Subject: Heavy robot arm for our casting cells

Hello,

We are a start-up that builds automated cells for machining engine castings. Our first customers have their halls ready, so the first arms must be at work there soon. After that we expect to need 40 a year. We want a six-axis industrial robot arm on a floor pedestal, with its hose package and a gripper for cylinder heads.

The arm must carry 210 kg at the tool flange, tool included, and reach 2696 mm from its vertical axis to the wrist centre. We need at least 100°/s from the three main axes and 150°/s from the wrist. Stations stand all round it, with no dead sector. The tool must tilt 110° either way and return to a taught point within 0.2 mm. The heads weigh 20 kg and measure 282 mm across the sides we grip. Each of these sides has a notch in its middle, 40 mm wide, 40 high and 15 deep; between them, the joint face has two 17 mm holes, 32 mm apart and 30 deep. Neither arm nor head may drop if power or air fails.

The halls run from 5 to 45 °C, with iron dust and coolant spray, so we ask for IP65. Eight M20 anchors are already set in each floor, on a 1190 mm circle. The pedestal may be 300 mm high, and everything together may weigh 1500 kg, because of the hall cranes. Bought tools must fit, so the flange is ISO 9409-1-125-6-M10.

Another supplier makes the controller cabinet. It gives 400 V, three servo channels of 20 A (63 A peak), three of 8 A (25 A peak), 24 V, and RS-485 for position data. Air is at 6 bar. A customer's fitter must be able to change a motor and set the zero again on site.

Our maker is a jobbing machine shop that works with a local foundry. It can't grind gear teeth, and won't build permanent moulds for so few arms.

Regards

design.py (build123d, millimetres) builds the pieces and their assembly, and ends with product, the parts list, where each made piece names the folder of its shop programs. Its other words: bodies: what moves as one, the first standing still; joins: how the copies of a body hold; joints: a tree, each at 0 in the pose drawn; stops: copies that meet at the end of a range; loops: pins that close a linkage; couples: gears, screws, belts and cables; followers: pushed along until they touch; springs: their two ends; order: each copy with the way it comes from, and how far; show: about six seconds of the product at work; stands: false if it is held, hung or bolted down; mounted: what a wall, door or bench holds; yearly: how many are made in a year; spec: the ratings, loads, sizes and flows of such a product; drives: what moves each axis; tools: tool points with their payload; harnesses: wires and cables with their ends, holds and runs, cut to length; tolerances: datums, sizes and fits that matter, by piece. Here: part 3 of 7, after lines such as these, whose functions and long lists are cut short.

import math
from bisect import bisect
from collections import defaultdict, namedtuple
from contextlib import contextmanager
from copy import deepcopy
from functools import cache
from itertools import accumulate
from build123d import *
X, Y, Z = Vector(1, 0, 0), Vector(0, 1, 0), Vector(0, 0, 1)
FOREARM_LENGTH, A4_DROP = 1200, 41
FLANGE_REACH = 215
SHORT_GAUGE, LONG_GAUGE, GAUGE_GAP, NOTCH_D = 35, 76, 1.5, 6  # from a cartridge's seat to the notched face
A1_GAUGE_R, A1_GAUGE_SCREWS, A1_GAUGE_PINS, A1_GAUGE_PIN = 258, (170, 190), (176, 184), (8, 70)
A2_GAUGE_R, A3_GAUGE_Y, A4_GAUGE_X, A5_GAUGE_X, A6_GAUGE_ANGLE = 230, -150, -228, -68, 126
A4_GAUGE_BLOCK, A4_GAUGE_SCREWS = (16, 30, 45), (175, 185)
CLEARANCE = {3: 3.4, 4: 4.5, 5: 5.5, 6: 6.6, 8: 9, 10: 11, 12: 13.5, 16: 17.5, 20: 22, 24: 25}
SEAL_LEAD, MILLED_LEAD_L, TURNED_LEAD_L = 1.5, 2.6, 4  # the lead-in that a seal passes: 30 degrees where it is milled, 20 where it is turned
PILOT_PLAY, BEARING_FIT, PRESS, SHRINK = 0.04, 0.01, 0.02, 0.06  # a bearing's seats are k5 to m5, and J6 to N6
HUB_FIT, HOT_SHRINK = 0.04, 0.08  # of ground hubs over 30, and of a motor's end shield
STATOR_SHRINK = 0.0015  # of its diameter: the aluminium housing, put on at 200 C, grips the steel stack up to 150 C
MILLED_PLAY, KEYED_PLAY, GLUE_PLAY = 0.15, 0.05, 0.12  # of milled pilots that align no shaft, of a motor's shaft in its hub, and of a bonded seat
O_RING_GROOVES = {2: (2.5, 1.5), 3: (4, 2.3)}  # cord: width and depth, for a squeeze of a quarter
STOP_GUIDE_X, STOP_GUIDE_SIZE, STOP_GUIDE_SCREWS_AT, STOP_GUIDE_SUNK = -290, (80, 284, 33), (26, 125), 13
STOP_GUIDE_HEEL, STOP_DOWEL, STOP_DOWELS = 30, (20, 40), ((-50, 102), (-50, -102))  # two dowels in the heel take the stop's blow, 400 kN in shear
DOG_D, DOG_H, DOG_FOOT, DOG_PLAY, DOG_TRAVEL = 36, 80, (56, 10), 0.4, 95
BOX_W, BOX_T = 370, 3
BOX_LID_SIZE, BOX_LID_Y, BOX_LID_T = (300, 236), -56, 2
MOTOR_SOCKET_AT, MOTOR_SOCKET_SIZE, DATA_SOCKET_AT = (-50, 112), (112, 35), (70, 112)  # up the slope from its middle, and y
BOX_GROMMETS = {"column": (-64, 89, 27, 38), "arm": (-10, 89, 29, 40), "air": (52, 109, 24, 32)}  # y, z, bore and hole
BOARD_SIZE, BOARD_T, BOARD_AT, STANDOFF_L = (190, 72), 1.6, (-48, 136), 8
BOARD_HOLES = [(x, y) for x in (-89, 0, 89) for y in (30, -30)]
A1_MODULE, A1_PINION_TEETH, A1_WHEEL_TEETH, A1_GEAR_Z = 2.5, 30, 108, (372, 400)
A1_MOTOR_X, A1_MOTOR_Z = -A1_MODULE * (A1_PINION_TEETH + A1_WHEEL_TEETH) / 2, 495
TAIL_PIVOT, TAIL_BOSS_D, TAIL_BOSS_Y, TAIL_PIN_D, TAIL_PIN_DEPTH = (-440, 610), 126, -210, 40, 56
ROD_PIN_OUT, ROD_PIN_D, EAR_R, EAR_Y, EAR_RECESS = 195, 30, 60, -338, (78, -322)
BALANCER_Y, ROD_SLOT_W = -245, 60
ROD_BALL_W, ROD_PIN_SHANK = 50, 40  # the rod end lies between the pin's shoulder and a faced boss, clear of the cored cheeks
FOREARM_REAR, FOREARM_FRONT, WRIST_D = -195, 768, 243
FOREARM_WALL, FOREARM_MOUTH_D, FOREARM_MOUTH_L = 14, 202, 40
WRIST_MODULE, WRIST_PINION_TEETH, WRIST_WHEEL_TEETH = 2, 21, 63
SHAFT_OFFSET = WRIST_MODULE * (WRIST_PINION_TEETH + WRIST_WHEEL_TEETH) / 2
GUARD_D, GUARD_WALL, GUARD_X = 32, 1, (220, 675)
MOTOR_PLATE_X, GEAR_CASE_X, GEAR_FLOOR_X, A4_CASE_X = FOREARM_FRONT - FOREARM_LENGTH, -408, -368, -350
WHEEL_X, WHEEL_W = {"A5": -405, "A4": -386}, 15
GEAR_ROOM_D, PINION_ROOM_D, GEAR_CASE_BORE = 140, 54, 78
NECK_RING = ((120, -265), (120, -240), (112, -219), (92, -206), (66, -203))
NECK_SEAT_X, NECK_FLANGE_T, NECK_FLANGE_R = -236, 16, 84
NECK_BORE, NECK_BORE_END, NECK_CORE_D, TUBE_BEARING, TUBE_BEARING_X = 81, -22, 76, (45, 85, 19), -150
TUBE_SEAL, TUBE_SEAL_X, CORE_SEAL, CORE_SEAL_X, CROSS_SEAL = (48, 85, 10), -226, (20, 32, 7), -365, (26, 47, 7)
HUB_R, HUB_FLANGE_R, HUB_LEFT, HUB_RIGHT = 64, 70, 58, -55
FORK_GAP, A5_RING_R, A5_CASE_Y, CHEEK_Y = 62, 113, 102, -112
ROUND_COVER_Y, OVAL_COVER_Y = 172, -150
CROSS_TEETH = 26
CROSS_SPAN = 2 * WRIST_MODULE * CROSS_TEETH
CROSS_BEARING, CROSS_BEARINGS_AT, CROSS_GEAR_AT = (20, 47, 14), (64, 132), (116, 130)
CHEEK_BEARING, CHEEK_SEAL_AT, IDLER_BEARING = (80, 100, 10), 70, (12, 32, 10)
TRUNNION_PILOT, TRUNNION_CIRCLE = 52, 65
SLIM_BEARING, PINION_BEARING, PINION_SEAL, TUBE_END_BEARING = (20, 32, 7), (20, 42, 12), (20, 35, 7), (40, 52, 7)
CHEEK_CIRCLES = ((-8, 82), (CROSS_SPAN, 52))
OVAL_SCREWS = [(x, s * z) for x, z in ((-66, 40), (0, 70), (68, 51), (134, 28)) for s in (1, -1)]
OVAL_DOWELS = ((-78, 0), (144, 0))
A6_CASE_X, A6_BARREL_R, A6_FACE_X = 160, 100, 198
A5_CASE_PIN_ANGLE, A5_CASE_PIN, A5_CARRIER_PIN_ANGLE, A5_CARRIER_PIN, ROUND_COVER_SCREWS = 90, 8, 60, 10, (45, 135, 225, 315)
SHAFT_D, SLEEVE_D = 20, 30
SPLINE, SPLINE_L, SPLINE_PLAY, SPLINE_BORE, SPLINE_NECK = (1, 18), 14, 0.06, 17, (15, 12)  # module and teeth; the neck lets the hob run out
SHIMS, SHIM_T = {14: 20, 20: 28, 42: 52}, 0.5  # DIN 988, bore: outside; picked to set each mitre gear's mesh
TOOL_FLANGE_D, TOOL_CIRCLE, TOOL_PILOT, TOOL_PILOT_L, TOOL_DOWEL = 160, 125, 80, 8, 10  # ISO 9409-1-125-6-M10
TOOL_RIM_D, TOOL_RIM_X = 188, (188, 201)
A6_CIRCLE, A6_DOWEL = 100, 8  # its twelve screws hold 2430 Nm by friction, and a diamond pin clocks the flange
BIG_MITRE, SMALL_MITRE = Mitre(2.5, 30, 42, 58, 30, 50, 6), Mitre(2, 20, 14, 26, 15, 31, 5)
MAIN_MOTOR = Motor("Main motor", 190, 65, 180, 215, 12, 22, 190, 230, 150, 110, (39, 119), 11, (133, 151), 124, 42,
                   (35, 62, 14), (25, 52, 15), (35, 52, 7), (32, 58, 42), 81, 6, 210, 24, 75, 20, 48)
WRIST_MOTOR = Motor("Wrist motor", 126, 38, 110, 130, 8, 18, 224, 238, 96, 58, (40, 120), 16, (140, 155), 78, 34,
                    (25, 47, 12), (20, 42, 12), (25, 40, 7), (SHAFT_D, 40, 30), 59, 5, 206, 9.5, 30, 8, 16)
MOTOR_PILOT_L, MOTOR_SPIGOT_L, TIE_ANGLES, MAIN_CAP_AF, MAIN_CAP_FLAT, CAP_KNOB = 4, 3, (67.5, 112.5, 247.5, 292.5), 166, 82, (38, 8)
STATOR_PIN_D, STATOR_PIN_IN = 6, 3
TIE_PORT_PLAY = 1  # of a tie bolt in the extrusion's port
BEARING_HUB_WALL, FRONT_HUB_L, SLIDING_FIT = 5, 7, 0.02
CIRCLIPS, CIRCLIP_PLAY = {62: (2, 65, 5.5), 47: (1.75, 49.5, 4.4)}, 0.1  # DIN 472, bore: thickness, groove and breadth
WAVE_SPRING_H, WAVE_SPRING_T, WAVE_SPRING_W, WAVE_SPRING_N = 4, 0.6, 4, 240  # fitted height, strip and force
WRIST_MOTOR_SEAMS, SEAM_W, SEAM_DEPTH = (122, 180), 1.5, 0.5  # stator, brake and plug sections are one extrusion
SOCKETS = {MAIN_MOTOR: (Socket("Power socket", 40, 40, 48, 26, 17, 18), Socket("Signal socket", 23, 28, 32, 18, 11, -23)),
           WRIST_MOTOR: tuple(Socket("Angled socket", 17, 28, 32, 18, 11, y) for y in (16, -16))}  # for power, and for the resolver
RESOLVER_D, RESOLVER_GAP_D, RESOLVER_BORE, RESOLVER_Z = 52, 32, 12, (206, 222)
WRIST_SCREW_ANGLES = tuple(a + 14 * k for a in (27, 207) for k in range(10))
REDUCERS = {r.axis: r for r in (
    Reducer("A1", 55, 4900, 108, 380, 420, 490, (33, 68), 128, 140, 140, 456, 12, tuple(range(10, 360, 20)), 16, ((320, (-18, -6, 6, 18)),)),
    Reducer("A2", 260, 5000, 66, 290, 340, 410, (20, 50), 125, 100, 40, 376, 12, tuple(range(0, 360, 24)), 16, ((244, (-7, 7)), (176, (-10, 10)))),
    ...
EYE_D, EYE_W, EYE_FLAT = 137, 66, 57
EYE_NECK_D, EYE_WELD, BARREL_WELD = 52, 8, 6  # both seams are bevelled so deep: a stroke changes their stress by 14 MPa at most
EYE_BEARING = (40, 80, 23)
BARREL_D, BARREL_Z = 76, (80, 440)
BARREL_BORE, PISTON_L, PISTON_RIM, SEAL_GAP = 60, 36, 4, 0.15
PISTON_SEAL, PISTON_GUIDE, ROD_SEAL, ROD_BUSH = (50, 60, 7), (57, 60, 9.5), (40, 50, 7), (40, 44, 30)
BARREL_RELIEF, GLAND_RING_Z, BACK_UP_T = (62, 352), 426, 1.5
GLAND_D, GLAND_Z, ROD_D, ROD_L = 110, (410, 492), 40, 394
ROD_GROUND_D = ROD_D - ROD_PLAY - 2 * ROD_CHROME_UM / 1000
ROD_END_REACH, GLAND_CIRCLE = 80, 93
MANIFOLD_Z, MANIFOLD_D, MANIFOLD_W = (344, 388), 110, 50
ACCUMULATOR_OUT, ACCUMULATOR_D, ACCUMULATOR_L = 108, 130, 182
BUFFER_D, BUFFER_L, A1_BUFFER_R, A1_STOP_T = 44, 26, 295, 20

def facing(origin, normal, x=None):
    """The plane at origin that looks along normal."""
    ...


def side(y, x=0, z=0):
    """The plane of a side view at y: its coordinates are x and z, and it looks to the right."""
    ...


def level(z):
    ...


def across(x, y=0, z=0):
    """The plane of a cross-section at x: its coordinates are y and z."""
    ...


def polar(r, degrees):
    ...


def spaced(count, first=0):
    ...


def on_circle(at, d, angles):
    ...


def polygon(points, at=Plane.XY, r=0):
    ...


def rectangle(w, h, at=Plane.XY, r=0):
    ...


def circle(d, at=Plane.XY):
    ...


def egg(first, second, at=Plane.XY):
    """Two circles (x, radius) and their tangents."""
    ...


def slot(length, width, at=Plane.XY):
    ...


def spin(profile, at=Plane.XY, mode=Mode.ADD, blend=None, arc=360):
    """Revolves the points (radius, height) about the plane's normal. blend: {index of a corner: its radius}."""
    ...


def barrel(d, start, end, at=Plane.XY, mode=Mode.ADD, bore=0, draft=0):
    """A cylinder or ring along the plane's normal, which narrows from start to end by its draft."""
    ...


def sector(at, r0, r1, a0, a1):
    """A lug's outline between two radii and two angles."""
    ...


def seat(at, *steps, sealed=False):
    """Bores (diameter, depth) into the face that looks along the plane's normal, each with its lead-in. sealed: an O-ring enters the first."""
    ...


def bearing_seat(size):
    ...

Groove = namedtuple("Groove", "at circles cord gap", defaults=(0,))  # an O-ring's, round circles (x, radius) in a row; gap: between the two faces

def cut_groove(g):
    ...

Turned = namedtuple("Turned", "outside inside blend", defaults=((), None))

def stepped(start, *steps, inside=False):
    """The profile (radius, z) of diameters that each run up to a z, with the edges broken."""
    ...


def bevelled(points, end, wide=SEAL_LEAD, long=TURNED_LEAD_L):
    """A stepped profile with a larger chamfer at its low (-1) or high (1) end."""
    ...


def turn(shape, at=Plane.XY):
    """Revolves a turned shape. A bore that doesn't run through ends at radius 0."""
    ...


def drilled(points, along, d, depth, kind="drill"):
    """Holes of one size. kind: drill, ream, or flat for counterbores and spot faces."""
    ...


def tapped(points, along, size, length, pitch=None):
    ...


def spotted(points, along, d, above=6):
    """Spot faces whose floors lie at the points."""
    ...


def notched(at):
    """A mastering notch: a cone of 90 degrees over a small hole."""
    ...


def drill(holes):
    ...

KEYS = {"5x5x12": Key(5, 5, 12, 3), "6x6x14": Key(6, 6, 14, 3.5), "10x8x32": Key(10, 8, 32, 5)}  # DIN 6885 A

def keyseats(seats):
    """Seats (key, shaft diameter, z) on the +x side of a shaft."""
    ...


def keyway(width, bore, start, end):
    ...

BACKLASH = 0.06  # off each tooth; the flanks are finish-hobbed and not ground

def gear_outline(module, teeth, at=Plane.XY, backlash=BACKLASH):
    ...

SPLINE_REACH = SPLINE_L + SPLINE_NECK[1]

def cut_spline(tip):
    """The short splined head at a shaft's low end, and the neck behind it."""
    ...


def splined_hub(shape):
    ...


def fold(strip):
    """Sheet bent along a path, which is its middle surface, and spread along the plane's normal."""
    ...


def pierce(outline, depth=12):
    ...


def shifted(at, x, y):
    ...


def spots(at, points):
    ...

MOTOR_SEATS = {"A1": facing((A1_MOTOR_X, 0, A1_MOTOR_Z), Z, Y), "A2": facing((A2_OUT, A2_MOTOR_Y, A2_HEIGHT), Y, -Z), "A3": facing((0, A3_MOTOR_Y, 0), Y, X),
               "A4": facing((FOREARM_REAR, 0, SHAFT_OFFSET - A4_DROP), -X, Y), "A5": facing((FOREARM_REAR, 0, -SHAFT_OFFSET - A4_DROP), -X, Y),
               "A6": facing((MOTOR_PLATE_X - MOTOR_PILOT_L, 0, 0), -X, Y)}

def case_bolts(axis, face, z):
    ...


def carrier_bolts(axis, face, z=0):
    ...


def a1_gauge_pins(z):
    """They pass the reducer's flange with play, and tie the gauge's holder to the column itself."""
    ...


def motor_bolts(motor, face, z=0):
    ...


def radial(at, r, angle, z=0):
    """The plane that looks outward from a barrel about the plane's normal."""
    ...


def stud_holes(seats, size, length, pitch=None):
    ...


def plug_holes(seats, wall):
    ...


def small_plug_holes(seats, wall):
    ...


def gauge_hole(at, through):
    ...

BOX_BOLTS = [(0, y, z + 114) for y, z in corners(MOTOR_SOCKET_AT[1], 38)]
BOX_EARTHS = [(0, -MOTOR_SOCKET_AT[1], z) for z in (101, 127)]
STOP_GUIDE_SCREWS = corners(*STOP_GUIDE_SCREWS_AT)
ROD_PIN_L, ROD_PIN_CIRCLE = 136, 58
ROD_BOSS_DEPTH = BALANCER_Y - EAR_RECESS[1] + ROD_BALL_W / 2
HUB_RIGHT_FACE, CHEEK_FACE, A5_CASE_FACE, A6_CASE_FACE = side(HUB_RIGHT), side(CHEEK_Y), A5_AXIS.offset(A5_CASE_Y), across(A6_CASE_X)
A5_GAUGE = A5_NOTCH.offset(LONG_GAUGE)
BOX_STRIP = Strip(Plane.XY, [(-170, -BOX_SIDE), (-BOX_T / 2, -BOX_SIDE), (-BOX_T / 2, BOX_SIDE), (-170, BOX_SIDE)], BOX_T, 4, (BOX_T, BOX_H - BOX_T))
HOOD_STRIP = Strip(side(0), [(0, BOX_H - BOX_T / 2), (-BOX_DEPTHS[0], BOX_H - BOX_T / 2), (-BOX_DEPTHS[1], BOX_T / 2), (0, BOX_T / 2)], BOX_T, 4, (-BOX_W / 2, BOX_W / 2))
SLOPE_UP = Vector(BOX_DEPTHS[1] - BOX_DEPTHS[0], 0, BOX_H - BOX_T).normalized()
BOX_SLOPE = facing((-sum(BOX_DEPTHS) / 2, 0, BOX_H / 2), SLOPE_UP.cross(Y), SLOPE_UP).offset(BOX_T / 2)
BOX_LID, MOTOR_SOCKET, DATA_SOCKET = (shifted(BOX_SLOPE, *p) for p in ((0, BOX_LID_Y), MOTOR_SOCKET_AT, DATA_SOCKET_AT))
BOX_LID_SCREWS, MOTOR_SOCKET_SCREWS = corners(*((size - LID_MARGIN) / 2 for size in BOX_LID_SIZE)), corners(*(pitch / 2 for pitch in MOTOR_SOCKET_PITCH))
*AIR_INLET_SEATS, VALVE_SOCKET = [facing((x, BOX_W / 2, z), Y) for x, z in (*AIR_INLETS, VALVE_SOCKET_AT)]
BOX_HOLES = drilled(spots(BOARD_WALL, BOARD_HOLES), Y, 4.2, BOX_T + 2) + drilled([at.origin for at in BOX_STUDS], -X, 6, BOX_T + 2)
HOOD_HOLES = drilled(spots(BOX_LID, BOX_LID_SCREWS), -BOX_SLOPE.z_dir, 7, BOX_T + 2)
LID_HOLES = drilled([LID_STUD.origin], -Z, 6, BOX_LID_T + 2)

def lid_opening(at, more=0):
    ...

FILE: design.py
def make_connector_box():
    with BuildPart() as box:
        fold(BOX_STRIP)
        inner = BOX_SLOPE.offset(-BOX_T).origin
        rear = [(inner.X + (z - inner.Z) * SLOPE_UP.X / SLOPE_UP.Z, z) for z in BOX_STRIP.span]
        extrude(polygon([*rear, (20, rear[1][1]), (20, rear[0][1])], side(0), 5), BOX_W, both=True, mode=Mode.INTERSECT)
        for y, z, _, d in BOX_GROMMETS.values():
            pierce(circle(d, across(0, y, z)))
        for p in BOX_BOLTS + BOX_EARTHS:
            pierce(circle(CLEARANCE[8], facing(p, X)))
        for at in AIR_INLET_SEATS:
            pierce(circle(16.5, at))
        pierce(circle(20.5, VALVE_SOCKET))
        drill(BOX_HOLES)
    return box.part


def make_connector_hood():
    with BuildPart() as hood:
        fold(HOOD_STRIP)
        pierce(lid_opening(BOX_LID))
        pierce(rectangle(*MOTOR_SOCKET_SIZE, MOTOR_SOCKET, 3))
        for p in MOTOR_SOCKET_SCREWS:
            pierce(circle(CLEARANCE[4], shifted(MOTOR_SOCKET, *p)))
        pierce(circle(20.5, DATA_SOCKET))
        drill(HOOD_HOLES)
    return hood.part


def make_connector_lid():
    with BuildPart() as lid:
        with BuildSketch():
            RectangleRounded(*BOX_LID_SIZE, 5)
            with Locations(BOX_LID_SCREWS):
                Circle(CLEARANCE[5] / 2, mode=Mode.SUBTRACT)
        extrude(amount=BOX_LID_T)
        drill(LID_HOLES)
    return lid.part


def make_resolver_board():
    with BuildPart() as board:
        with BuildSketch():
            Rectangle(*BOARD_SIZE)
            with Locations(BOARD_HOLES):
                Circle(1.6, mode=Mode.SUBTRACT)
        extrude(amount=BOARD_T)
    return board.part


# ================================================================ Servomotors
def motor_outline(m, z):
    """A square with a groove at each corner for the mounting screws."""
    half, g = m.square / 2, m.groove
    face = polygon([Vector(p).rotate(Axis.Z, a) for a in spaced(4) for p in ((half, g), (g, g), (g, half))])
    face = face.fillet_2d(m.screw - 0.5, [v for v in face.vertices() if max(abs(v.X), abs(v.Y)) < g + 1])
    return level(z) * face.fillet_2d(3, [v for v in face.vertices() if max(abs(v.X), abs(v.Y)) > half - 1])


def tie_screws(m, z):
    return on_circle(level(z), 2 * m.tie_r, TIE_ANGLES)


def tie_length(m):
    return m.length - m.flange_t + 2 * m.tie


def sockets_in_cap(m):
    return m.socket_z > m.housing_end


def socket_seats(m):
    reach = (MAIN_CAP_AF if sockets_in_cap(m) else m.square) / 2
    return [(kind, facing((reach, kind.y, m.socket_z), X, Z)) for kind in SOCKETS[m]]


def socket_screws(kind, at):
    return on_circle(at, kind.circle, spaced(4, 45))


def socket_holes(m):
    return [h for kind, at in socket_seats(m) for h in drilled([at.origin], -X, kind.hole, 25) + tapped(socket_screws(kind, at), -X, 3, 8)]

def stator_seat(m):
    return round(m.stator_d * (1 - STATOR_SHRINK), 2)


def motor_flange_seats(m):
    depth = m.front[2] + FRONT_HUB_L
    return (m.front[1] - PRESS, depth), (m.seal[1], depth + m.seal[2] + 1), (m.seal[0] + 3, m.flange_t + FRONT_HUB_L + MOTOR_PILOT_L + 1)


def bearing_hub(size):
    return size[1] + 2 * BEARING_HUB_WALL


def circlip_groove(m):
    t, d, _ = CIRCLIPS[m.front[1]]
    return d, m.flange_t, m.flange_t + t + CIRCLIP_PLAY


def motor_flange_holes(m):
    return drilled(motor_bolts(m, level(m.flange_t)), -Z, CLEARANCE[m.screw], m.flange_t + 1) + tapped(tie_screws(m, m.flange_t), -Z, m.tie, 2 * m.tie + 2)


def pilot_groove(m):
    return Groove(facing((0, 0, -MOTOR_PILOT_L), -Z), ((0, m.pilot / 2 - 6),), 3, gap=1)


def motor_flange(m):
    with BuildPart() as flange:
        extrude(rectangle(m.square, m.square, r=m.screw), m.flange_t)
        barrel(m.pilot - PILOT_PLAY, -MOTOR_PILOT_L, 0)
        barrel(stator_seat(m) - PILOT_PLAY, m.flange_t, m.flange_t + MOTOR_SPIGOT_L)
        barrel(bearing_hub(m.front), m.flange_t, m.flange_t + FRONT_HUB_L)
        seat(level(m.flange_t + FRONT_HUB_L), *motor_flange_seats(m))
        barrel(*circlip_groove(m), mode=Mode.SUBTRACT)
        cut_groove(pilot_groove(m))
        drill(motor_flange_holes(m))
    return flange.part


def housing_bore(m):
    return stepped(m.flange_t, (stator_seat(m), m.stack[1]), (m.stator_d - 5, m.shield[0]), (m.stator_d, m.housing_end), inside=True)


def stator_pins(m, r):
    """A pin each, in a blind hole, locks the stator and the end shield against turning and sliding."""
    return [(r, 0, sum(span) / 2) for span in (m.stack, m.shield)]


def housing_holes(m):
    return drilled(stator_pins(m, m.square / 2), -X, STATOR_PIN_D, (m.square - m.stator_d) / 2 + 2, "ream") + ([] if sockets_in_cap(m) else socket_holes(m))


def housing_flats(m):
    return [radial(Plane.XY, m.square / 2, angle) for angle in spaced(4)]


def motor_housing(m):
    with BuildPart() as housing:
        extrude(motor_outline(m, m.flange_t), m.housing_end - m.flange_t)
        spin([(0, m.flange_t), *housing_bore(m), (0, m.housing_end)], mode=Mode.SUBTRACT)
        for z in WRIST_MOTOR_SEAMS if m == WRIST_MOTOR else ():
            pierce([rectangle(SEAM_W, m.square, shifted(flat, z, 0)) for flat in housing_flats(m)], SEAM_DEPTH)
        drill(drilled(tie_screws(m, m.housing_end), -Z, m.tie + TIE_PORT_PLAY, m.housing_end) + housing_holes(m))
    return housing.part


def rear_bearing_z(m):
    return m.shield[0] - WAVE_SPRING_H


def shield_shape(m):
    hub, (start, end) = rear_bearing_z(m), m.shield
    return Turned(stepped(hub, (bearing_hub(m.rear), start), (m.stator_d + HOT_SHRINK, end)),
                  stepped(hub, (m.rear[1] + SLIDING_FIT, start + m.rear[2]), (m.rear[1] - 10, end), inside=True))


def brake_screws(m, z):
    return on_circle(level(z), m.brake_d - 12, spaced(3, 60))


def lead_ways(m, z):
    """Where the winding's leads and its sensor's pass the end shield, beside the brake."""
    return on_circle(level(z), (m.brake_d + m.stator_d - 3) / 2, (90, -90))


def shield_holes(m):
    return (tapped(brake_screws(m, m.shield[1]), -Z, 5, 10) + drilled(lead_ways(m, m.shield[1]), -Z, (m.stator_d - m.brake_d) / 2 - 2, 20)
            + drilled(stator_pins(m, m.stator_d / 2 + 1)[1:], -X, STATOR_PIN_D, STATOR_PIN_IN + 2, "ream"))


def motor_shield(m):
    with BuildPart() as shield:
        turn(shield_shape(m))
        drill(shield_holes(m))
    return shield.part


def shaft_shape(m):
    out_d, out_l, core = m.shaft
    rear = m.rear[0]
    return Turned(stepped(-out_l, (out_d, -2 * MOTOR_PILOT_L) if m == WRIST_MOTOR else (out_d - KEYED_PLAY, -MOTOR_PILOT_L),
                          (m.front[0] + BEARING_FIT, m.flange_t), (core + SHRINK, m.stack[1]), (core + 6, m.shield[0] - 10),
                          (rear + 6, rear_bearing_z(m)), (rear + BEARING_FIT, m.shield[1] - 1), (rear - 1 + PRESS, m.shield[1] + 22), (rear - 4, RESOLVER_Z[0]),
                          (RESOLVER_BORE + PRESS, RESOLVER_Z[1] - 1)))


def shaft_keys(m):
    """The main motor's drive key, and the brake's."""
    drive = [("10x8x32", m.shaft[0], KEYS["10x8x32"].length / 2 + 3 - m.shaft[1])] if m == MAIN_MOTOR else []
    return *drive, ("6x6x14", m.rear[0] - 1, m.shield[1] + 11)


def motor_shaft(m):
    with BuildPart() as shaft:
        turn(shaft_shape(m))
        keyseats(shaft_keys(m))
        if m == WRIST_MOTOR:
            cut_spline(-m.shaft[1])
    return shaft.part


CAP_FLOOR, CAP_BOSS_D = 224, 62
RESOLVER_SEAT = (RESOLVER_D + GLUE_PLAY, RESOLVER_Z[1] - RESOLVER_Z[0])


def cap_outline(m, z):
    octagon = [Vector(MAIN_CAP_AF, way * MAIN_CAP_FLAT).rotate(Axis.Z, a) / 2 for a in spaced(4) for way in (-1, 1)]
    return polygon(octagon, level(z), 6) if sockets_in_cap(m) else motor_outline(m, z)


def cap_holes(m):
    return drilled(tie_screws(m, m.housing_end), Z, CLEARANCE[m.tie], m.length - m.housing_end + 1)


def motor_cap(m):
    rim = m.housing_end - MOTOR_SPIGOT_L
    with BuildPart() as cap:
        extrude(cap_outline(m, m.housing_end), m.length - m.housing_end)
        barrel(m.stator_d - MILLED_PLAY, rim, m.housing_end)
        barrel(CAP_KNOB[0], m.length, m.length + CAP_KNOB[1])
        barrel(m.stator_d - 8, rim, CAP_FLOOR, mode=Mode.SUBTRACT)
        barrel(CAP_BOSS_D, RESOLVER_Z[0], CAP_FLOOR)
        seat(facing((0, 0, RESOLVER_Z[0]), -Z), RESOLVER_SEAT)
        drill(cap_holes(m) + (socket_holes(m) if sockets_in_cap(m) else []))
    return cap.part


def make_main_motor_flange():
    return motor_flange(MAIN_MOTOR)


def make_main_motor_housing():
    return motor_housing(MAIN_MOTOR)


def make_main_motor_shield():
    return motor_shield(MAIN_MOTOR)


def make_main_motor_shaft():
    return motor_shaft(MAIN_MOTOR)


def make_main_motor_cap():
    return motor_cap(MAIN_MOTOR)


def make_wrist_motor_flange():
    return motor_flange(WRIST_MOTOR)


def make_wrist_motor_housing():
    return motor_housing(WRIST_MOTOR)


def make_wrist_motor_shield():
    return motor_shield(WRIST_MOTOR)


def make_wrist_motor_shaft():
    return motor_shaft(WRIST_MOTOR)


def make_wrist_motor_cap():
    return motor_cap(WRIST_MOTOR)


# ================================================================ Gears and shafts
def tip_d(module, teeth):
    return module * (teeth + 2)


def cut_teeth(module, teeth, start, end, backlash=BACKLASH):
    """Leaves only the teeth of a turned blank between two heights."""
    gaps = Face(Wire.make_circle(tip_d(module, teeth), level(start)), [gear_outline(module, teeth, level(start), backlash).outer_wire()])
    extrude(gaps, end - start, dir=Z, mode=Mode.SUBTRACT)


A1_PINION_TEETH_Z = tuple(z - A1_MOTOR_Z for z in A1_GEAR_Z)
A1_PINION = Turned(stepped(A1_PINION_TEETH_Z[0], (tip_d(A1_MODULE, A1_PINION_TEETH), A1_PINION_TEETH_Z[1]), (52, -MOTOR_PILOT_L - 1)),
                   stepped(A1_PINION_TEETH_Z[0], (MAIN_MOTOR.shaft[0] - KEYED_PLAY - HUB_FIT, -MOTOR_PILOT_L - 1), inside=True))


def make_a1_pinion():
    with BuildPart() as pinion:
        turn(A1_PINION)
        cut_teeth(A1_MODULE, A1_PINION_TEETH, *A1_PINION_TEETH_Z)
        keyway(10, MAIN_MOTOR.shaft[0], A1_PINION_TEETH_Z[0], 0)
    return pinion.part


PINION_END_X = -472
WHEEL_BORE = {"A4": REDUCERS["A4"].hollow, "A5": TUBE_BEARING[0]}


def pinion_shape(axis):
    x = WHEEL_X[axis]
    return Turned(stepped(PINION_END_X, (SHAFT_D + BEARING_FIT, GEAR_CASE_X), (25, x), (tip_d(WRIST_MODULE, WRIST_PINION_TEETH), x + WHEEL_W), (23, GEAR_FLOOR_X),
                          (SHAFT_D + BEARING_FIT, GEAR_FLOOR_X + SLIM_BEARING[2])))


def wrist_pinion(axis):
    with BuildPart() as pinion:
        turn(pinion_shape(axis))
        cut_teeth(WRIST_MODULE, WRIST_PINION_TEETH, WHEEL_X[axis], WHEEL_X[axis] + WHEEL_W)
        cut_spline(PINION_END_X)
    return pinion.part


def wheel_shape(axis):
    return Turned(stepped(0, (tip_d(WRIST_MODULE, WRIST_WHEEL_TEETH), WHEEL_W)), stepped(0, (WHEEL_BORE[axis] - HUB_FIT, WHEEL_W), inside=True))


def wrist_wheel(axis):
    with BuildPart() as wheel:
        turn(wheel_shape(axis))
        cut_teeth(WRIST_MODULE, WRIST_WHEEL_TEETH, 0, WHEEL_W)
        keyway(6, WHEEL_BORE[axis], 0, WHEEL_W)
    return wheel.part


def make_a4_pinion():
    return wrist_pinion("A4")


def make_a5_pinion():
    return wrist_pinion("A5")


def make_a4_wheel():
    return wrist_wheel("A4")


def make_a5_wheel():
    return wrist_wheel("A5")


# Each connecting shaft is a ground bar with a hardened hub bonded and pinned on each end. With its steady bearing it would whirl at 10500 rpm, and runs at 4900.
# The hubs are packed with grease, which an O-ring in each spline's neck keeps in, and may lie 2 further on or off their splines.
# A spring in the rear hub holds the steady bearing against its shoulder with 120 N.
END_PLAY, BAR_PLAY = 1, 0.02
SPLINE_HUB_D, SPLINE_HUB_L, HUB_MOUTH, HUB_ENGAGED, HUB_CORD, HUB_PIN_D = 28, 76, (21, 14), 30, 4, 5
SHAFT_SPRING = dict(wire=2, outer=16, active_coils=4, free_length=26, fitted_length=18)
BAR_SUNK = HUB_ENGAGED + SHAFT_SPRING["fitted_length"]
HUB_PIN_AT = (BAR_SUNK + SPLINE_HUB_L) / 2
CONNECTING_SPAN = (FOREARM_REAR - FOREARM_LENGTH + WRIST_MOTOR.shaft[1] - HUB_ENGAGED, PINION_END_X + HUB_ENGAGED)
BAR_SPAN = (CONNECTING_SPAN[0] + BAR_SUNK, CONNECTING_SPAN[1] - BAR_SUNK)
BAR_HOLES = drilled([(SHAFT_D / 2, 0, end + way * HUB_PIN_AT) for end, way in zip(CONNECTING_SPAN, (1, -1))], -X, HUB_PIN_D, SHAFT_D + 1)
SPLINE_HUB = Turned(bevelled(stepped(0, (SPLINE_HUB_D, SPLINE_HUB_L)), -1, 1, 2),
                    bevelled(stepped(0, HUB_MOUTH, (SPLINE_BORE, BAR_SUNK - 1), (SHAFT_D, SPLINE_HUB_L), inside=True), -1, 1.2, 3))
SPLINE_HUB_HOLES = drilled([(SPLINE_HUB_D / 2, 0, HUB_PIN_AT)], -X, HUB_PIN_D, SPLINE_HUB_D + 1)
SLEEVE = Turned(stepped(-SPLINE_REACH, (SLEEVE_D, SPLINE_REACH)), stepped(-SPLINE_REACH, (SPLINE_BORE, SPLINE_REACH), inside=True))


def make_connecting_shaft():
    with BuildPart() as bar:
        barrel(SHAFT_D - BAR_PLAY, *BAR_SPAN)
        drill(BAR_HOLES)
    return bar.part


def make_spline_hub():
    with BuildPart() as hub:
        add(splined_hub(SPLINE_HUB))
        drill(SPLINE_HUB_HOLES)
    return hub.part


def make_shaft_spring():
    with BuildPart() as spring:
        barrel(SHAFT_SPRING["outer"], 0, SHAFT_SPRING["fitted_length"], bore=SHAFT_SPRING["outer"] - 2 * SHAFT_SPRING["wire"])
    return spring.part


def make_shaft_guard():
    """It stands still between the shaft and the cables, and leads the front hub onto its pinion."""
    with BuildPart() as tube:
        barrel(GUARD_D, *GUARD_X, bore=GUARD_D - 2 * GUARD_WALL)
    return tube.part


def make_coupling_sleeve():
    return splined_hub(SLEEVE)


# The keyed mitre gear closes the tube's nose by 0.01, which leaves 0.02 for the compound that holds the core shaft's bearing.
TUBE_SPAN, TUBE_D, TUBE_BORE, NOSE_PLAY = (GEAR_CASE_X - TUBE_END_BEARING[2], -33), 48, 28, 0.03
DRIVE_TUBE = Turned(stepped(TUBE_SPAN[0], (TUBE_END_BEARING[0] + BEARING_FIT, GEAR_CASE_X), (WHEEL_BORE["A5"], WHEEL_X["A5"] + WHEEL_W), (TUBE_D, TUBE_BEARING_X),
                            (TUBE_BEARING[0] + BEARING_FIT, -BIG_MITRE.end - SHIM_T), (BIG_MITRE.bore + PRESS, TUBE_SPAN[1])),
                    stepped(TUBE_SPAN[0], (CORE_SEAL[1], CORE_SEAL_X + CORE_SEAL[2]), (TUBE_BORE, TUBE_SPAN[1] - SLIM_BEARING[2]), (SLIM_BEARING[1] + NOSE_PLAY, TUBE_SPAN[1]), inside=True))
TUBE_SEAL_LAND = (TUBE_D - 0.15, TUBE_SEAL_X - 4, TUBE_SEAL_X + TUBE_SEAL[2] + 4)  # plunge-ground, h11
TUBE_KEYS = (("6x6x14", WHEEL_BORE["A5"], WHEEL_X["A5"] + WHEEL_W / 2 - 1), ("6x6x14", BIG_MITRE.bore, 8 - BIG_MITRE.end))
CORE_SHAFT_START = MOTOR_SEATS["A6"].origin.X + WRIST_MOTOR.shaft[1] + END_PLAY
CORE_SHAFT = Turned(stepped(CORE_SHAFT_START, (SHAFT_D + BEARING_FIT, -SMALL_MITRE.end), (SMALL_MITRE.bore + PRESS, -SMALL_MITRE.start)))
CORE_SHAFT_KEYS = (("5x5x12", SMALL_MITRE.bore, -23),)
CORE_SHIM_T = -SMALL_MITRE.end - TUBE_SPAN[1]  # it passes the mitre gear's thrust to the bearing


def make_a5_drive_tube():
    with BuildPart() as tube:
        turn(DRIVE_TUBE)
        barrel(TUBE_D + 1, *TUBE_SEAL_LAND[1:], mode=Mode.SUBTRACT, bore=TUBE_SEAL_LAND[0])
        keyseats(TUBE_KEYS)
    return tube.part


def make_a6_core_shaft():
    with BuildPart() as shaft:
        turn(CORE_SHAFT)
        cut_spline(CORE_SHAFT_START)
        keyseats(CORE_SHAFT_KEYS)
    return shaft.part


CROSS_SHAFT = Turned(stepped(SMALL_MITRE.start, (SMALL_MITRE.bore + PRESS, SMALL_MITRE.end + SHIM_T), (18, CROSS_BEARINGS_AT[0] - 2),
                             (CROSS_BEARING[0] + BEARING_FIT, CROSS_BEARINGS_AT[0] + CROSS_BEARING[2]), (CROSS_SEAL[0], CROSS_GEAR_AT[0]), (tip_d(WRIST_MODULE, CROSS_TEETH), CROSS_GEAR_AT[1]),
                             (17, CROSS_BEARINGS_AT[1]), (IDLER_BEARING[0] + BEARING_FIT, CROSS_BEARINGS_AT[1] + IDLER_BEARING[2])))
CROSS_SHAFT_KEYS = (("5x5x12", SMALL_MITRE.bore, 23),)
IDLER = Turned(stepped(CROSS_GEAR_AT[0], (tip_d(WRIST_MODULE, CROSS_TEETH), CROSS_GEAR_AT[1])),
               stepped(CROSS_GEAR_AT[0], (IDLER_BEARING[1] - PRESS, CROSS_GEAR_AT[1] - 2), (IDLER_BEARING[1] - 4, CROSS_GEAR_AT[1]), inside=True))


def make_cross_shaft():
    with BuildPart() as shaft:
        turn(CROSS_SHAFT)
        cut_teeth(WRIST_MODULE, CROSS_TEETH, *CROSS_GEAR_AT)
        keyseats(CROSS_SHAFT_KEYS)
    return shaft.part


def make_idler_gear():
    with BuildPart() as idler:
        turn(IDLER)
        cut_teeth(WRIST_MODULE, CROSS_TEETH, *CROSS_GEAR_AT)
    return idler.part


# ================================================================ Wrist housings; z runs along the forearm, x up
PINIONS_AT = ((SHAFT_OFFSET, 0), (-SHAFT_OFFSET, 0))
WRIST_DOWEL_ANGLES, WRIST_TIE_ANGLES, RING_SCREW_ANGLES = (15, 195), (-15, 165), (-12, 12, 168, 192)
MOTOR_PLATE_REAR, WRIST_TIE_SUNK = MOTOR_PLATE_X - MOTOR_PILOT_L, 7
MOTOR_PLATE = Turned(stepped(MOTOR_PLATE_REAR, (FOREARM_MOUTH_D - MILLED_PLAY, MOTOR_PLATE_X), (WRIST_D, GEAR_CASE_X)),
                     stepped(MOTOR_PLATE_REAR, (WRIST_MOTOR.pilot, MOTOR_PLATE_X + 1), (TUBE_END_BEARING[1] - 4, TUBE_SPAN[0]), (TUBE_END_BEARING[1] + BEARING_FIT, GEAR_CASE_X), inside=True))
# The plate slides over its three bearings' outer rings.
MOTOR_PLATE_SEATS = ((PINION_BEARING[1] + BEARING_FIT, PINION_BEARING[2]), (PINION_SEAL[1], PINION_BEARING[2] + PINION_SEAL[2] + 1), (SHAFT_D + 4, 29))
GEAR_CASE = Turned(stepped(GEAR_CASE_X, (WRIST_D, A4_CASE_X)),
                   stepped(GEAR_CASE_X, (GEAR_ROOM_D, GEAR_FLOOR_X), (GEAR_CASE_BORE, A4_CASE_X - 5), (REDUCERS["A4"].body_d, A4_CASE_X), inside=True))
GEAR_ROOM_DEPTH = GEAR_FLOOR_X - GEAR_CASE_X
GEAR_CASE_SEATS = ((PINION_ROOM_D, GEAR_ROOM_DEPTH), (SLIM_BEARING[1] - BEARING_FIT, GEAR_ROOM_DEPTH + SLIM_BEARING[2]), (SLIM_BEARING[1] - 3, GEAR_ROOM_DEPTH + SLIM_BEARING[2] + 1.5))
GEAR_CASE_GROOVE = Groove(facing((0, 0, GEAR_CASE_X), -Z), ((-SHAFT_OFFSET, PINION_ROOM_D / 2 + 3), (0, GEAR_ROOM_D / 2 + 6), (SHAFT_OFFSET, PINION_ROOM_D / 2 + 3)), 2)
GEAR_CASE_DRAIN, GEAR_CASE_FILLER = (radial(Plane.XY, WRIST_D / 2, angle, GEAR_CASE_X + 20) for angle in (180, 270))
GEAR_CASE_OIL_WAYS = drilled(on_circle(level(GEAR_FLOOR_X), GEAR_ROOM_D - 16, (35, 145, 215, 325)), Z, 12, A4_CASE_X - GEAR_FLOOR_X - 4)


def wrist_circle(z, angles):
    return on_circle(level(z), REDUCERS["A4"].circle, angles)


MOTOR_PLATE_HOLES = (drilled(wrist_circle(GEAR_CASE_X, WRIST_SCREW_ANGLES), -Z, CLEARANCE[10], 25) + drilled(wrist_circle(GEAR_CASE_X, WRIST_TIE_ANGLES), -Z, CLEARANCE[6], 25)
                     + drilled(wrist_circle(MOTOR_PLATE_X, WRIST_TIE_ANGLES), Z, 11, WRIST_TIE_SUNK, "flat")
                     + drilled(wrist_circle(GEAR_CASE_X, WRIST_DOWEL_ANGLES), -Z, 6, 9, "ream") + tapped(motor_bolts(WRIST_MOTOR, level(MOTOR_PLATE_REAR)), Z, 8, 19))
GEAR_CASE_HOLES = (drilled(wrist_circle(GEAR_CASE_X, WRIST_SCREW_ANGLES), Z, CLEARANCE[10], 59) + drilled(wrist_circle(GEAR_CASE_X, WRIST_TIE_ANGLES), Z, CLEARANCE[6], 59)
                   + drilled(wrist_circle(GEAR_CASE_X, WRIST_DOWEL_ANGLES), Z, 6, 9, "ream") + GEAR_CASE_OIL_WAYS
                   + plug_holes([GEAR_CASE_DRAIN], 20) + small_plug_holes([GEAR_CASE_FILLER], 54))


def make_wrist_motor_plate():
    with BuildPart() as plate:
        turn(MOTOR_PLATE)
        for p in PINIONS_AT:
            seat(shifted(level(GEAR_CASE_X), *p), *MOTOR_PLATE_SEATS)
        drill(MOTOR_PLATE_HOLES)
    return plate.part


def make_wrist_gear_case():
    with BuildPart() as case:
        turn(GEAR_CASE)
        for p in PINIONS_AT:
            seat(facing((*p, GEAR_CASE_X), -Z), *GEAR_CASE_SEATS)
        cut_groove(GEAR_CASE_GROOVE)
        drill(GEAR_CASE_HOLES)
    return case.part


RING_SCREW_X = -250


def make_neck_ring_half():
    (r, rear), *dome = NECK_RING
    inner = REDUCERS["A4"].body_d / 2 + 0.5
    with BuildPart() as half:
        with BuildSketch(Plane.XZ.rotated((0, 0, -89.8))):
            with BuildLine():
                Spline(dome, tangents=((0, 1), (-1, 0)))
                Polyline(dome[-1], (dome[-1][0], -210), (88, -211), (inner, -236), (inner, rear), (r, rear), dome[0])
            make_face()
        revolve(axis=Axis.Z, revolution_arc=179.6)
        heads = wrist_circle(RING_SCREW_X, RING_SCREW_ANGLES[:2])
        drill(drilled(heads, -Z, CLEARANCE[5], 20) + drilled(heads, Z, 10, 50))
    return half.part


def make_notched_ring_half():
    """The lower half, which leaves the A4 gauge block free. Its wall ends blunt, just ahead of the gauge's pin."""
    rear, (depth, width, _) = NECK_RING[0][1], A4_GAUGE_BLOCK
    notch = Plane((REDUCERS["A4"].circle / 2, 0, rear))
    with BuildPart() as half:
        add(make_neck_ring_half())
        extrude(rectangle(depth + 10, width + 1, notch), 70, mode=Mode.SUBTRACT)
        extrude(rectangle(depth + 30, width + 1, notch), A4_GAUGE_X + 6 - rear, mode=Mode.SUBTRACT)
    return half.part


A4_GAUGE = radial(Plane.XY, NECK_FLANGE_R + SHORT_GAUGE, 180, A4_GAUGE_X)
A4_GAUGE_SPAN = (NECK_RING[0][1], NECK_RING[0][1] + A4_GAUGE_BLOCK[2])
A4_GAUGE_HOLES = drilled(wrist_circle(A4_GAUGE_SPAN[1], A4_GAUGE_SCREWS), -Z, CLEARANCE[5], A4_GAUGE_BLOCK[2] + 1) + gauge_hole(A4_GAUGE, A4_GAUGE_BLOCK[0] + 1)


def make_a4_gauge_block():
    with BuildPart() as block:
        extrude(rectangle(*A4_GAUGE_BLOCK[:2], Plane((-REDUCERS["A4"].circle / 2, 0, A4_GAUGE_SPAN[0]))), A4_GAUGE_BLOCK[2])
        drill(A4_GAUGE_HOLES)
    return block.part


TRUNNION_END, TRUNNION_SCREW_AT = 110, 101
TRUNNION = Turned(stepped(-HUB_RIGHT - 8, (TRUNNION_PILOT - PILOT_PLAY, -HUB_RIGHT), (CHEEK_BEARING[0] + BEARING_FIT, TRUNNION_END)),
                  stepped(-HUB_RIGHT - 8, (44, CROSS_BEARINGS_AT[0]), (CROSS_BEARING[1] - BEARING_FIT, TRUNNION_END), inside=True))


def counterbored(points, size, sunk, through):
    """Holes for cap screws that go in downward, their heads sunk under the points."""
    return drilled(points, -Z, {5: 10, 6: 11, 8: 14, 12: 20}[size], sunk, "flat") + drilled([Vector(p) - Z * sunk for p in points], -Z, CLEARANCE[size], through - sunk + 1)


TRUNNION_HOLES = counterbored(on_circle(level(TRUNNION_END), TRUNNION_CIRCLE, spaced(4, 45)), 6, TRUNNION_END - TRUNNION_SCREW_AT, TRUNNION_END + HUB_RIGHT)


def make_wrist_trunnion():
    with BuildPart() as trunnion:
        turn(TRUNNION)
        drill(TRUNNION_HOLES)
    return trunnion.part


CHEEK_SPACER = Turned(*(stepped(CHEEK_SEAL_AT + 2 * CHEEK_BEARING[2], (CHEEK_BEARING[1] - less, -CHEEK_Y - 0.2), inside=less > 1) for less in (0.3, 8)))


def make_cheek_spacer():
    """The oval cover keeps the cheek's bearing and seal in through it."""
    with BuildPart() as spacer:
        turn(CHEEK_SPACER)
    return spacer.part


ROUND_COVER_START, ROUND_COVER_SCREW_AT = HUB_LEFT + REDUCERS["A5"].flange[1], 150
ROUND_COVER_R = REDUCERS["A5"].flange_d / 2
ROUND_COVER = Turned([(ROUND_COVER_R - 1, ROUND_COVER_START), (ROUND_COVER_R, ROUND_COVER_START + 1), (ROUND_COVER_R, ROUND_COVER_Y)],
                     [*bevelled(stepped(ROUND_COVER_START, (REDUCERS["A5"].body_d, ROUND_COVER_Y), inside=True), -1)[:2],
                      (REDUCERS["A5"].body_d / 2, ROUND_COVER_Y - 10), (0, ROUND_COVER_Y - 10)], {2: 20})
ROUND_COVER_PLUGS = [radial(Plane.XY, ROUND_COVER_R, angle, ROUND_COVER_Y - 23) for angle in (90, 270)]


def round_cover_screws(z):
    return on_circle(level(z), REDUCERS["A5"].circle, ROUND_COVER_SCREWS)


# The cover carries no torque: it is pocketed over the heads of the reducer's screws.
ROUND_COVER_HOLES = (counterbored(round_cover_screws(ROUND_COVER_Y), 5, ROUND_COVER_Y - ROUND_COVER_SCREW_AT, ROUND_COVER_Y - ROUND_COVER_START)
                     + drilled(case_bolts("A5", Plane.XY, ROUND_COVER_START), Z, 14, 9, "flat") + small_plug_holes(ROUND_COVER_PLUGS, 23))


def make_round_cover():
    with BuildPart() as cover:
        turn(ROUND_COVER)
        drill(ROUND_COVER_HOLES)
    return cover.part


OVAL_H, OVAL_EDGE_R, OVAL_ROOM, OVAL_SUNK = CHEEK_Y - OVAL_COVER_Y, 10, (60, 20), 9
OVAL_PLUGS = [facing((-28, 0, OVAL_H), Z)]
OVAL_GROOVE = Groove(facing((0, 0, 0), -Z), ((0, CHEEK_BEARING[1] / 2 + 6), (CROSS_SPAN, OVAL_ROOM[0] / 2 + 3.5)), 2)
OVAL_SEATS = [facing((x, 0, OVAL_ROOM[1]), -Z) for x in (0, CROSS_SPAN)]
OVAL_SEAT_BORES = (bearing_seat(IDLER_BEARING), (IDLER_BEARING[1] - 6, IDLER_BEARING[2] + 1.5))
IDLER_PIN_SEAT, IDLER_PIN_DEPTH = facing((CROSS_SPAN / 2, 0, OVAL_ROOM[1]), -Z), 14
IDLER_PIN_BORE = IDLER_BEARING[0] - 0.03  # P7, which grips the m6 pin in the warm cover too
OVAL_GAUGE = Plane(CHEEK_FACE.to_local_coords(A5_GAUGE.origin))
OVAL_HOLES = (counterbored(spots(level(OVAL_H), OVAL_SCREWS), 6, OVAL_SUNK, OVAL_H) + drilled(OVAL_DOWELS, Z, 6, 9, "ream") + plug_holes(OVAL_PLUGS, 22)
              + spotted([OVAL_GAUGE.origin], -Z, 22, OVAL_H - OVAL_GAUGE.origin.Z) + gauge_hole(OVAL_GAUGE, OVAL_GAUGE.origin.Z + 2))


def oval_room():
    return slot(CROSS_SPAN + OVAL_ROOM[0], OVAL_ROOM[0], shifted(Plane.XY, CROSS_SPAN / 2, 0))


def make_oval_cover():
    with BuildPart() as cover:
        extrude(egg(*CHEEK_CIRCLES), OVAL_H, dir=Z)
        fillet(cover.edges().group_by(Axis.Z)[-1], OVAL_EDGE_R)
        extrude(oval_room(), OVAL_ROOM[1], dir=Z, mode=Mode.SUBTRACT)
        for at in OVAL_SEATS:
            seat(at, *OVAL_SEAT_BORES)
        seat(IDLER_PIN_SEAT, (IDLER_PIN_BORE, IDLER_PIN_DEPTH))
        cut_groove(OVAL_GROOVE)
        drill(OVAL_HOLES)
    return cover.part


TOOL_FLANGE_T = FLANGE_REACH - A6_FACE_X
TOOL_RIM_Z = [x - FLANGE_REACH for x in TOOL_RIM_X]
TOOL_FLANGE = Turned(stepped(TOOL_RIM_Z[0], (TOOL_RIM_D, TOOL_RIM_Z[1]), (TOOL_FLANGE_D, 0)),
                     stepped(TOOL_RIM_Z[0], (REDUCERS["A6"].body_d + 2, -TOOL_FLANGE_T), (REDUCERS["A6"].spigot, -TOOL_PILOT_L), (TOOL_PILOT, 0), inside=True))
A6_NOTCH = notched(facing((*polar(REDUCERS["A6"].circle / 2, A6_GAUGE_ANGLE), TOOL_RIM_Z[0]), -Z))
TOOL_BOLTS, TOOL_DOWEL_AT = on_circle(Plane.XY, TOOL_CIRCLE, spaced(6, 30)), Vector(TOOL_CIRCLE / 2, 0)
A6_DOWEL_AT = Vector(-A6_CIRCLE / 2, 0, -TOOL_FLANGE_T)
TOOL_FLANGE_HOLES = (counterbored(carrier_bolts("A6", Plane.XY), 8, 9, TOOL_FLANGE_T) + tapped(TOOL_BOLTS, -Z, 10, TOOL_FLANGE_T + 3)
                     + drilled([TOOL_DOWEL_AT], -Z, TOOL_DOWEL, 10, "ream") + drilled([A6_DOWEL_AT], Z, A6_DOWEL, A6_DOWEL + 1, "ream"))


def make_tool_flange():
    with BuildPart() as flange:
        turn(TOOL_FLANGE)
        drill(TOOL_FLANGE_HOLES + A6_NOTCH)
    return flange.part


# ================================================================ Counterbalance
EYE_SEAT_DEPTH, EYE_GAP = (EYE_W + EYE_BEARING[2]) / 2, TAIL_BOSS_Y - BALANCER_Y - EYE_W / 2
EYE_SEATS = ((EYE_BEARING[1] - PRESS, EYE_SEAT_DEPTH), (EYE_BEARING[1] - 12, EYE_W + 1))
TAIL_PIN_SHOULDER = EYE_GAP + EYE_W - EYE_SEAT_DEPTH
TAIL_PIN_END = TAIL_PIN_SHOULDER + EYE_BEARING[2]

TAIL_PIN = Turned(stepped(1 - TAIL_PIN_DEPTH, (TAIL_PIN_D + SHRINK, 0), (50, TAIL_PIN_SHOULDER), (EYE_BEARING[0] + BEARING_FIT, TAIL_PIN_END)))
TAIL_PIN_HOLES = tapped([(0, 0, TAIL_PIN_END)], -Z, 16, 30)
CYLINDER_BOTTOM = Turned(bevelled(stepped(EYE_FLAT, (EYE_NECK_D, BARREL_Z[0] - 7), (BARREL_D, BARREL_Z[0]), (BARREL_BORE - 0.2, BARREL_Z[0] + 5)), -1, EYE_WELD, EYE_WELD))
# The oil ports open into the relieved mouth, so the piston's seal passes them free and enters the honed bore by a ramp.
BARREL = Turned(bevelled(stepped(BARREL_Z[0], (BARREL_D, BARREL_Z[1])), -1, BARREL_WELD, BARREL_WELD),
                stepped(BARREL_Z[0], (BARREL_BORE, BARREL_Z[1]), inside=True)[:2] + [(BARREL_BORE / 2, BARREL_RELIEF[1] - TURNED_LEAD_L), (BARREL_RELIEF[0] / 2, BARREL_RELIEF[1])]
                + stepped(BARREL_Z[0], (BARREL_RELIEF[0], BARREL_Z[1]), inside=True)[2:])
GLAND_BORE = BARREL_D + 0.2
BARREL_GROOVE = (GLAND_BORE - 2 * O_RING_GROOVES[3][1], GLAND_RING_Z - O_RING_GROOVES[3][0] / 2 - BACK_UP_T, GLAND_RING_Z + O_RING_GROOVES[3][0] / 2)
GALLERY_Z, GALLERY_D, MANIFOLD_HALF = sum(MANIFOLD_Z) / 2, 8, ACCUMULATOR_OUT + 30
BARREL_HOLES = drilled([(0, BARREL_D / 2, GALLERY_Z)], -Y, GALLERY_D, BARREL_D + 1) + drilled([(0, -BARREL_D / 2, BARREL_Z[0] + 10)], Y, 3, 9)
MANIFOLD_BORE = (BARREL_D + 0.2, MANIFOLD_Z[1] - MANIFOLD_Z[0] + 1)
GAUGE_SEAT = facing((-MANIFOLD_W / 2, 82, GALLERY_Z), -X)
MANIFOLD_PLUGS = [facing((0, s * MANIFOLD_HALF, GALLERY_Z), Y * s) for s in (1, -1)]
ACCUMULATOR_SEATS = [facing((0, s * ACCUMULATOR_OUT, MANIFOLD_Z[0]), -Z) for s in (1, -1)]
GLAND_THREADS = tapped(on_circle(level(MANIFOLD_Z[1]), GLAND_CIRCLE, spaced(6)), -Z, 8, 18)
MANIFOLD_HOLES = (tapped([at.origin for at in ACCUMULATOR_SEATS], Z, 18, 17, 1.5)
                  + [h for at in MANIFOLD_PLUGS for h in drilled([at.origin], -at.z_dir, GALLERY_D, MANIFOLD_HALF - 36) + tapped([at.origin], -at.z_dir, 18, 15, 1.5)]
                  + tapped([GAUGE_SEAT.origin], X, 10, 21, 1))
GLAND_FLOOR = BARREL_Z[1]  # its six screws hold it down on the barrel with 150 kN, against 86 kN of oil
ROD_SEAL_HEEL, WIPER_Z = GLAND_FLOOR + ROD_SEAL[2] + 1, GLAND_Z[1] - ROD_SEAL[2]
ROD_BUSH_Z = WIPER_Z - ROD_BUSH[2] - 1
GLAND = Turned(stepped(GLAND_Z[0], (GLAND_D, GLAND_Z[1])),
               bevelled(stepped(GLAND_Z[0], (GLAND_BORE, GLAND_FLOOR), (ROD_SEAL[1], ROD_SEAL_HEEL), (ROD_D + 2 * SEAL_GAP, ROD_BUSH_Z), (ROD_BUSH[1], WIPER_Z),
                                (ROD_SEAL[1], GLAND_Z[1]), inside=True), -1))
GLAND_SUNK = 20
GLAND_HOLES = counterbored(on_circle(level(GLAND_Z[1]), GLAND_CIRCLE, spaced(6)), 8, GLAND_SUNK, GLAND_Z[1] - GLAND_Z[0])
PISTON_GROOVES, PISTON_SUNK = ((PISTON_SEAL[0], -11, PISTON_SEAL[2] - 10), (PISTON_GUIDE[0], -30, PISTON_GUIDE[2] - 29.8)), 18
PISTON = Turned(stepped(-PISTON_L, (BARREL_BORE - 2 * SEAL_GAP, PISTON_RIM)),
                stepped(-PISTON_L, (26, PISTON_SUNK - PISTON_L), (16.5, 0), (ROD_D + 0.1, PISTON_RIM), inside=True))
PISTON_FACE_GROOVE = Groove(Plane.XY, ((0, 13),), 2)  # seals the piston on the rod's end
PISTON_ROD = Turned(bevelled(stepped(0, (ROD_GROUND_D, ROD_L)), 1))
PISTON_ROD_HOLES = tapped([(0, 0, 0)], Z, 16, 30) + tapped([(0, 0, ROD_L)], -Z, 24, 38, 2)
ROD_PIN = Turned(stepped(-ROD_PIN_L, (ROD_PIN_D - PILOT_PLAY, ROD_BALL_W - ROD_BOSS_DEPTH), (ROD_PIN_SHANK - PILOT_PLAY, 0), (74, 6)))
ROD_PIN_HOLES = drilled(on_circle(level(6), ROD_PIN_CIRCLE, spaced(4, 45)), -Z, CLEARANCE[8], 7)


def eye_outline():
    half = math.sqrt((EYE_D / 2) ** 2 - EYE_FLAT ** 2)
    return Face(Wire([Edge.make_line((EYE_FLAT, -half), (EYE_FLAT, half)), Edge.make_three_point_arc((EYE_FLAT, half), (-EYE_D / 2, 0), (EYE_FLAT, -half))]))


def make_cylinder_eye():
    with BuildPart() as eye:
        extrude(eye_outline(), EYE_W, dir=-Z)
        seat(Plane.XY, *EYE_SEATS)
    return eye.part


def make_tail_pin():
    with BuildPart() as pin:
        turn(TAIL_PIN)
        drill(TAIL_PIN_HOLES)
    return pin.part


def make_cylinder_bottom():
    with BuildPart() as bottom:
        turn(CYLINDER_BOTTOM)
    return bottom.part


def make_cylinder_barrel():
    with BuildPart() as tube:
        turn(BARREL)
        barrel(BARREL_D, *BARREL_GROOVE[1:], mode=Mode.SUBTRACT, bore=BARREL_GROOVE[0])
        drill(BARREL_HOLES)
    return tube.part


def manifold_outline():
    with BuildSketch() as outline:
        Circle(MANIFOLD_D / 2)
        Rectangle(MANIFOLD_W, 2 * MANIFOLD_HALF)
        fillet(outline.vertices().filter_by(lambda v: abs(v.Y) > 1), 11)
    return outline.face()


def make_oil_manifold():
    with BuildPart() as manifold:
        extrude(level(MANIFOLD_Z[0]) * manifold_outline(), MANIFOLD_Z[1] - MANIFOLD_Z[0], dir=Z)
        seat(level(MANIFOLD_Z[1]), MANIFOLD_BORE)
        drill(GLAND_THREADS + MANIFOLD_HOLES)
    return manifold.part


def make_cylinder_gland():
    with BuildPart() as gland:
        turn(GLAND)
        drill(GLAND_HOLES)
    return gland.part


def make_piston():
    with BuildPart() as piston:
        turn(PISTON)
        for root, start, end in PISTON_GROOVES:
            barrel(BARREL_BORE, start, end, mode=Mode.SUBTRACT, bore=root)
        cut_groove(PISTON_FACE_GROOVE)
    return piston.part


def make_piston_rod():
    with BuildPart() as rod:
        turn(PISTON_ROD)
        drill(PISTON_ROD_HOLES)
    return rod.part


def make_rod_pin():
    with BuildPart() as pin:
        turn(ROD_PIN)
        drill(ROD_PIN_HOLES)
    return pin.part


# ================================================================ Stops, cap and brackets
A1_STOP_W, A1_STOP_R = 40, (REDUCERS["A1"].body_d / 2 + 1, 268)  # its finger bears 190 kN, nearly five times the drive's peak
A1_BUFFERS = [facing((A1_BUFFER_R, s * A1_STOP_W / 2, A1_STOP_T / 2), Y * s) for s in (1, -1)]
A1_STOP_BOLTS = on_circle(Plane.XY, REDUCERS["A1"].circle, (30, 10, -10, -30))
A1_STOP_HOLES = stud_holes(A1_BUFFERS, 8, 11) + drilled([p + Z * A1_STOP_T for p in A1_STOP_BOLTS], -Z, CLEARANCE[12], A1_STOP_T + 1)


def make_a1_stop():
    with BuildPart() as stop:
        with BuildSketch() as outline:
            add(sector(Plane.XY, *A1_STOP_R, -36, 36))
            with Locations((A1_BUFFER_R - 20, 0)):
                Rectangle(80, A1_STOP_W)
            fillet(outline.vertices(), 5)
        extrude(amount=A1_STOP_T)
        drill(A1_STOP_HOLES)
    return stop.part


A1_GAUGE, A1_GAUGE_BOLTS = Plane((-A1_GAUGE_R, 0, A1_STOP_T)), on_circle(Plane.XY, REDUCERS["A1"].circle, A1_GAUGE_SCREWS)
A1_GAUGE_HOLES = (gauge_hole(A1_GAUGE, A1_STOP_T + 1) + drilled([p + Z * A1_STOP_T for p in A1_GAUGE_BOLTS], -Z, CLEARANCE[12], A1_STOP_T + 1)
                  + drilled(a1_gauge_pins(A1_STOP_T), -Z, A1_GAUGE_PIN[0], A1_STOP_T + 1, "ream"))


def make_a1_gauge_holder():
    with BuildPart() as holder:
        with BuildSketch() as outline:
            add(sector(Plane.XY, *A1_STOP_R, A1_GAUGE_SCREWS[0] - 5, A1_GAUGE_SCREWS[1] + 5))
            fillet(outline.vertices(), 8)
        extrude(amount=A1_STOP_T)
        drill(A1_GAUGE_HOLES)
    return holder.part


A1_NOTCH = notched(Plane((-A1_GAUGE_R - STOP_GUIDE_X, 0, STOP_GUIDE_SIZE[2])))
DOG = Turned(stepped(0, (DOG_FOOT[0] - DOG_PLAY, DOG_FOOT[1] - DOG_PLAY), (DOG_D - DOG_PLAY, DOG_H)))
STOP_GUIDE_HOLES = counterbored(spots(level(STOP_GUIDE_SIZE[2]), STOP_GUIDE_SCREWS), 12, STOP_GUIDE_SUNK, STOP_GUIDE_SIZE[2])
GUIDE_DOWEL_HOLES = drilled(spots(level(STOP_GUIDE_SIZE[2]), STOP_DOWELS), -Z, STOP_DOWEL[0], STOP_GUIDE_SIZE[2] + 1, "ream")


def dog_way(d, z):
    return slot(2 * DOG_TRAVEL + d - DOG_PLAY, d, facing((0, 0, z), Z, Y))


def stop_guide_outline(z):
    return rectangle(STOP_GUIDE_SIZE[0] + STOP_GUIDE_HEEL, STOP_GUIDE_SIZE[1], shifted(level(z), -STOP_GUIDE_HEEL / 2, 0), 12)


def make_stop_guide():
    with BuildPart() as guide:
        extrude(stop_guide_outline(0), STOP_GUIDE_SIZE[2])
        for d, height in (DOG_FOOT, (DOG_D, STOP_GUIDE_SIZE[2])):
            extrude(dog_way(d, 0), height, dir=Z, mode=Mode.SUBTRACT)
        drill(STOP_GUIDE_HOLES + GUIDE_DOWEL_HOLES + A1_NOTCH)
    return guide.part


def make_trailing_stop():
    with BuildPart() as dog:
        turn(DOG)
    return dog.part
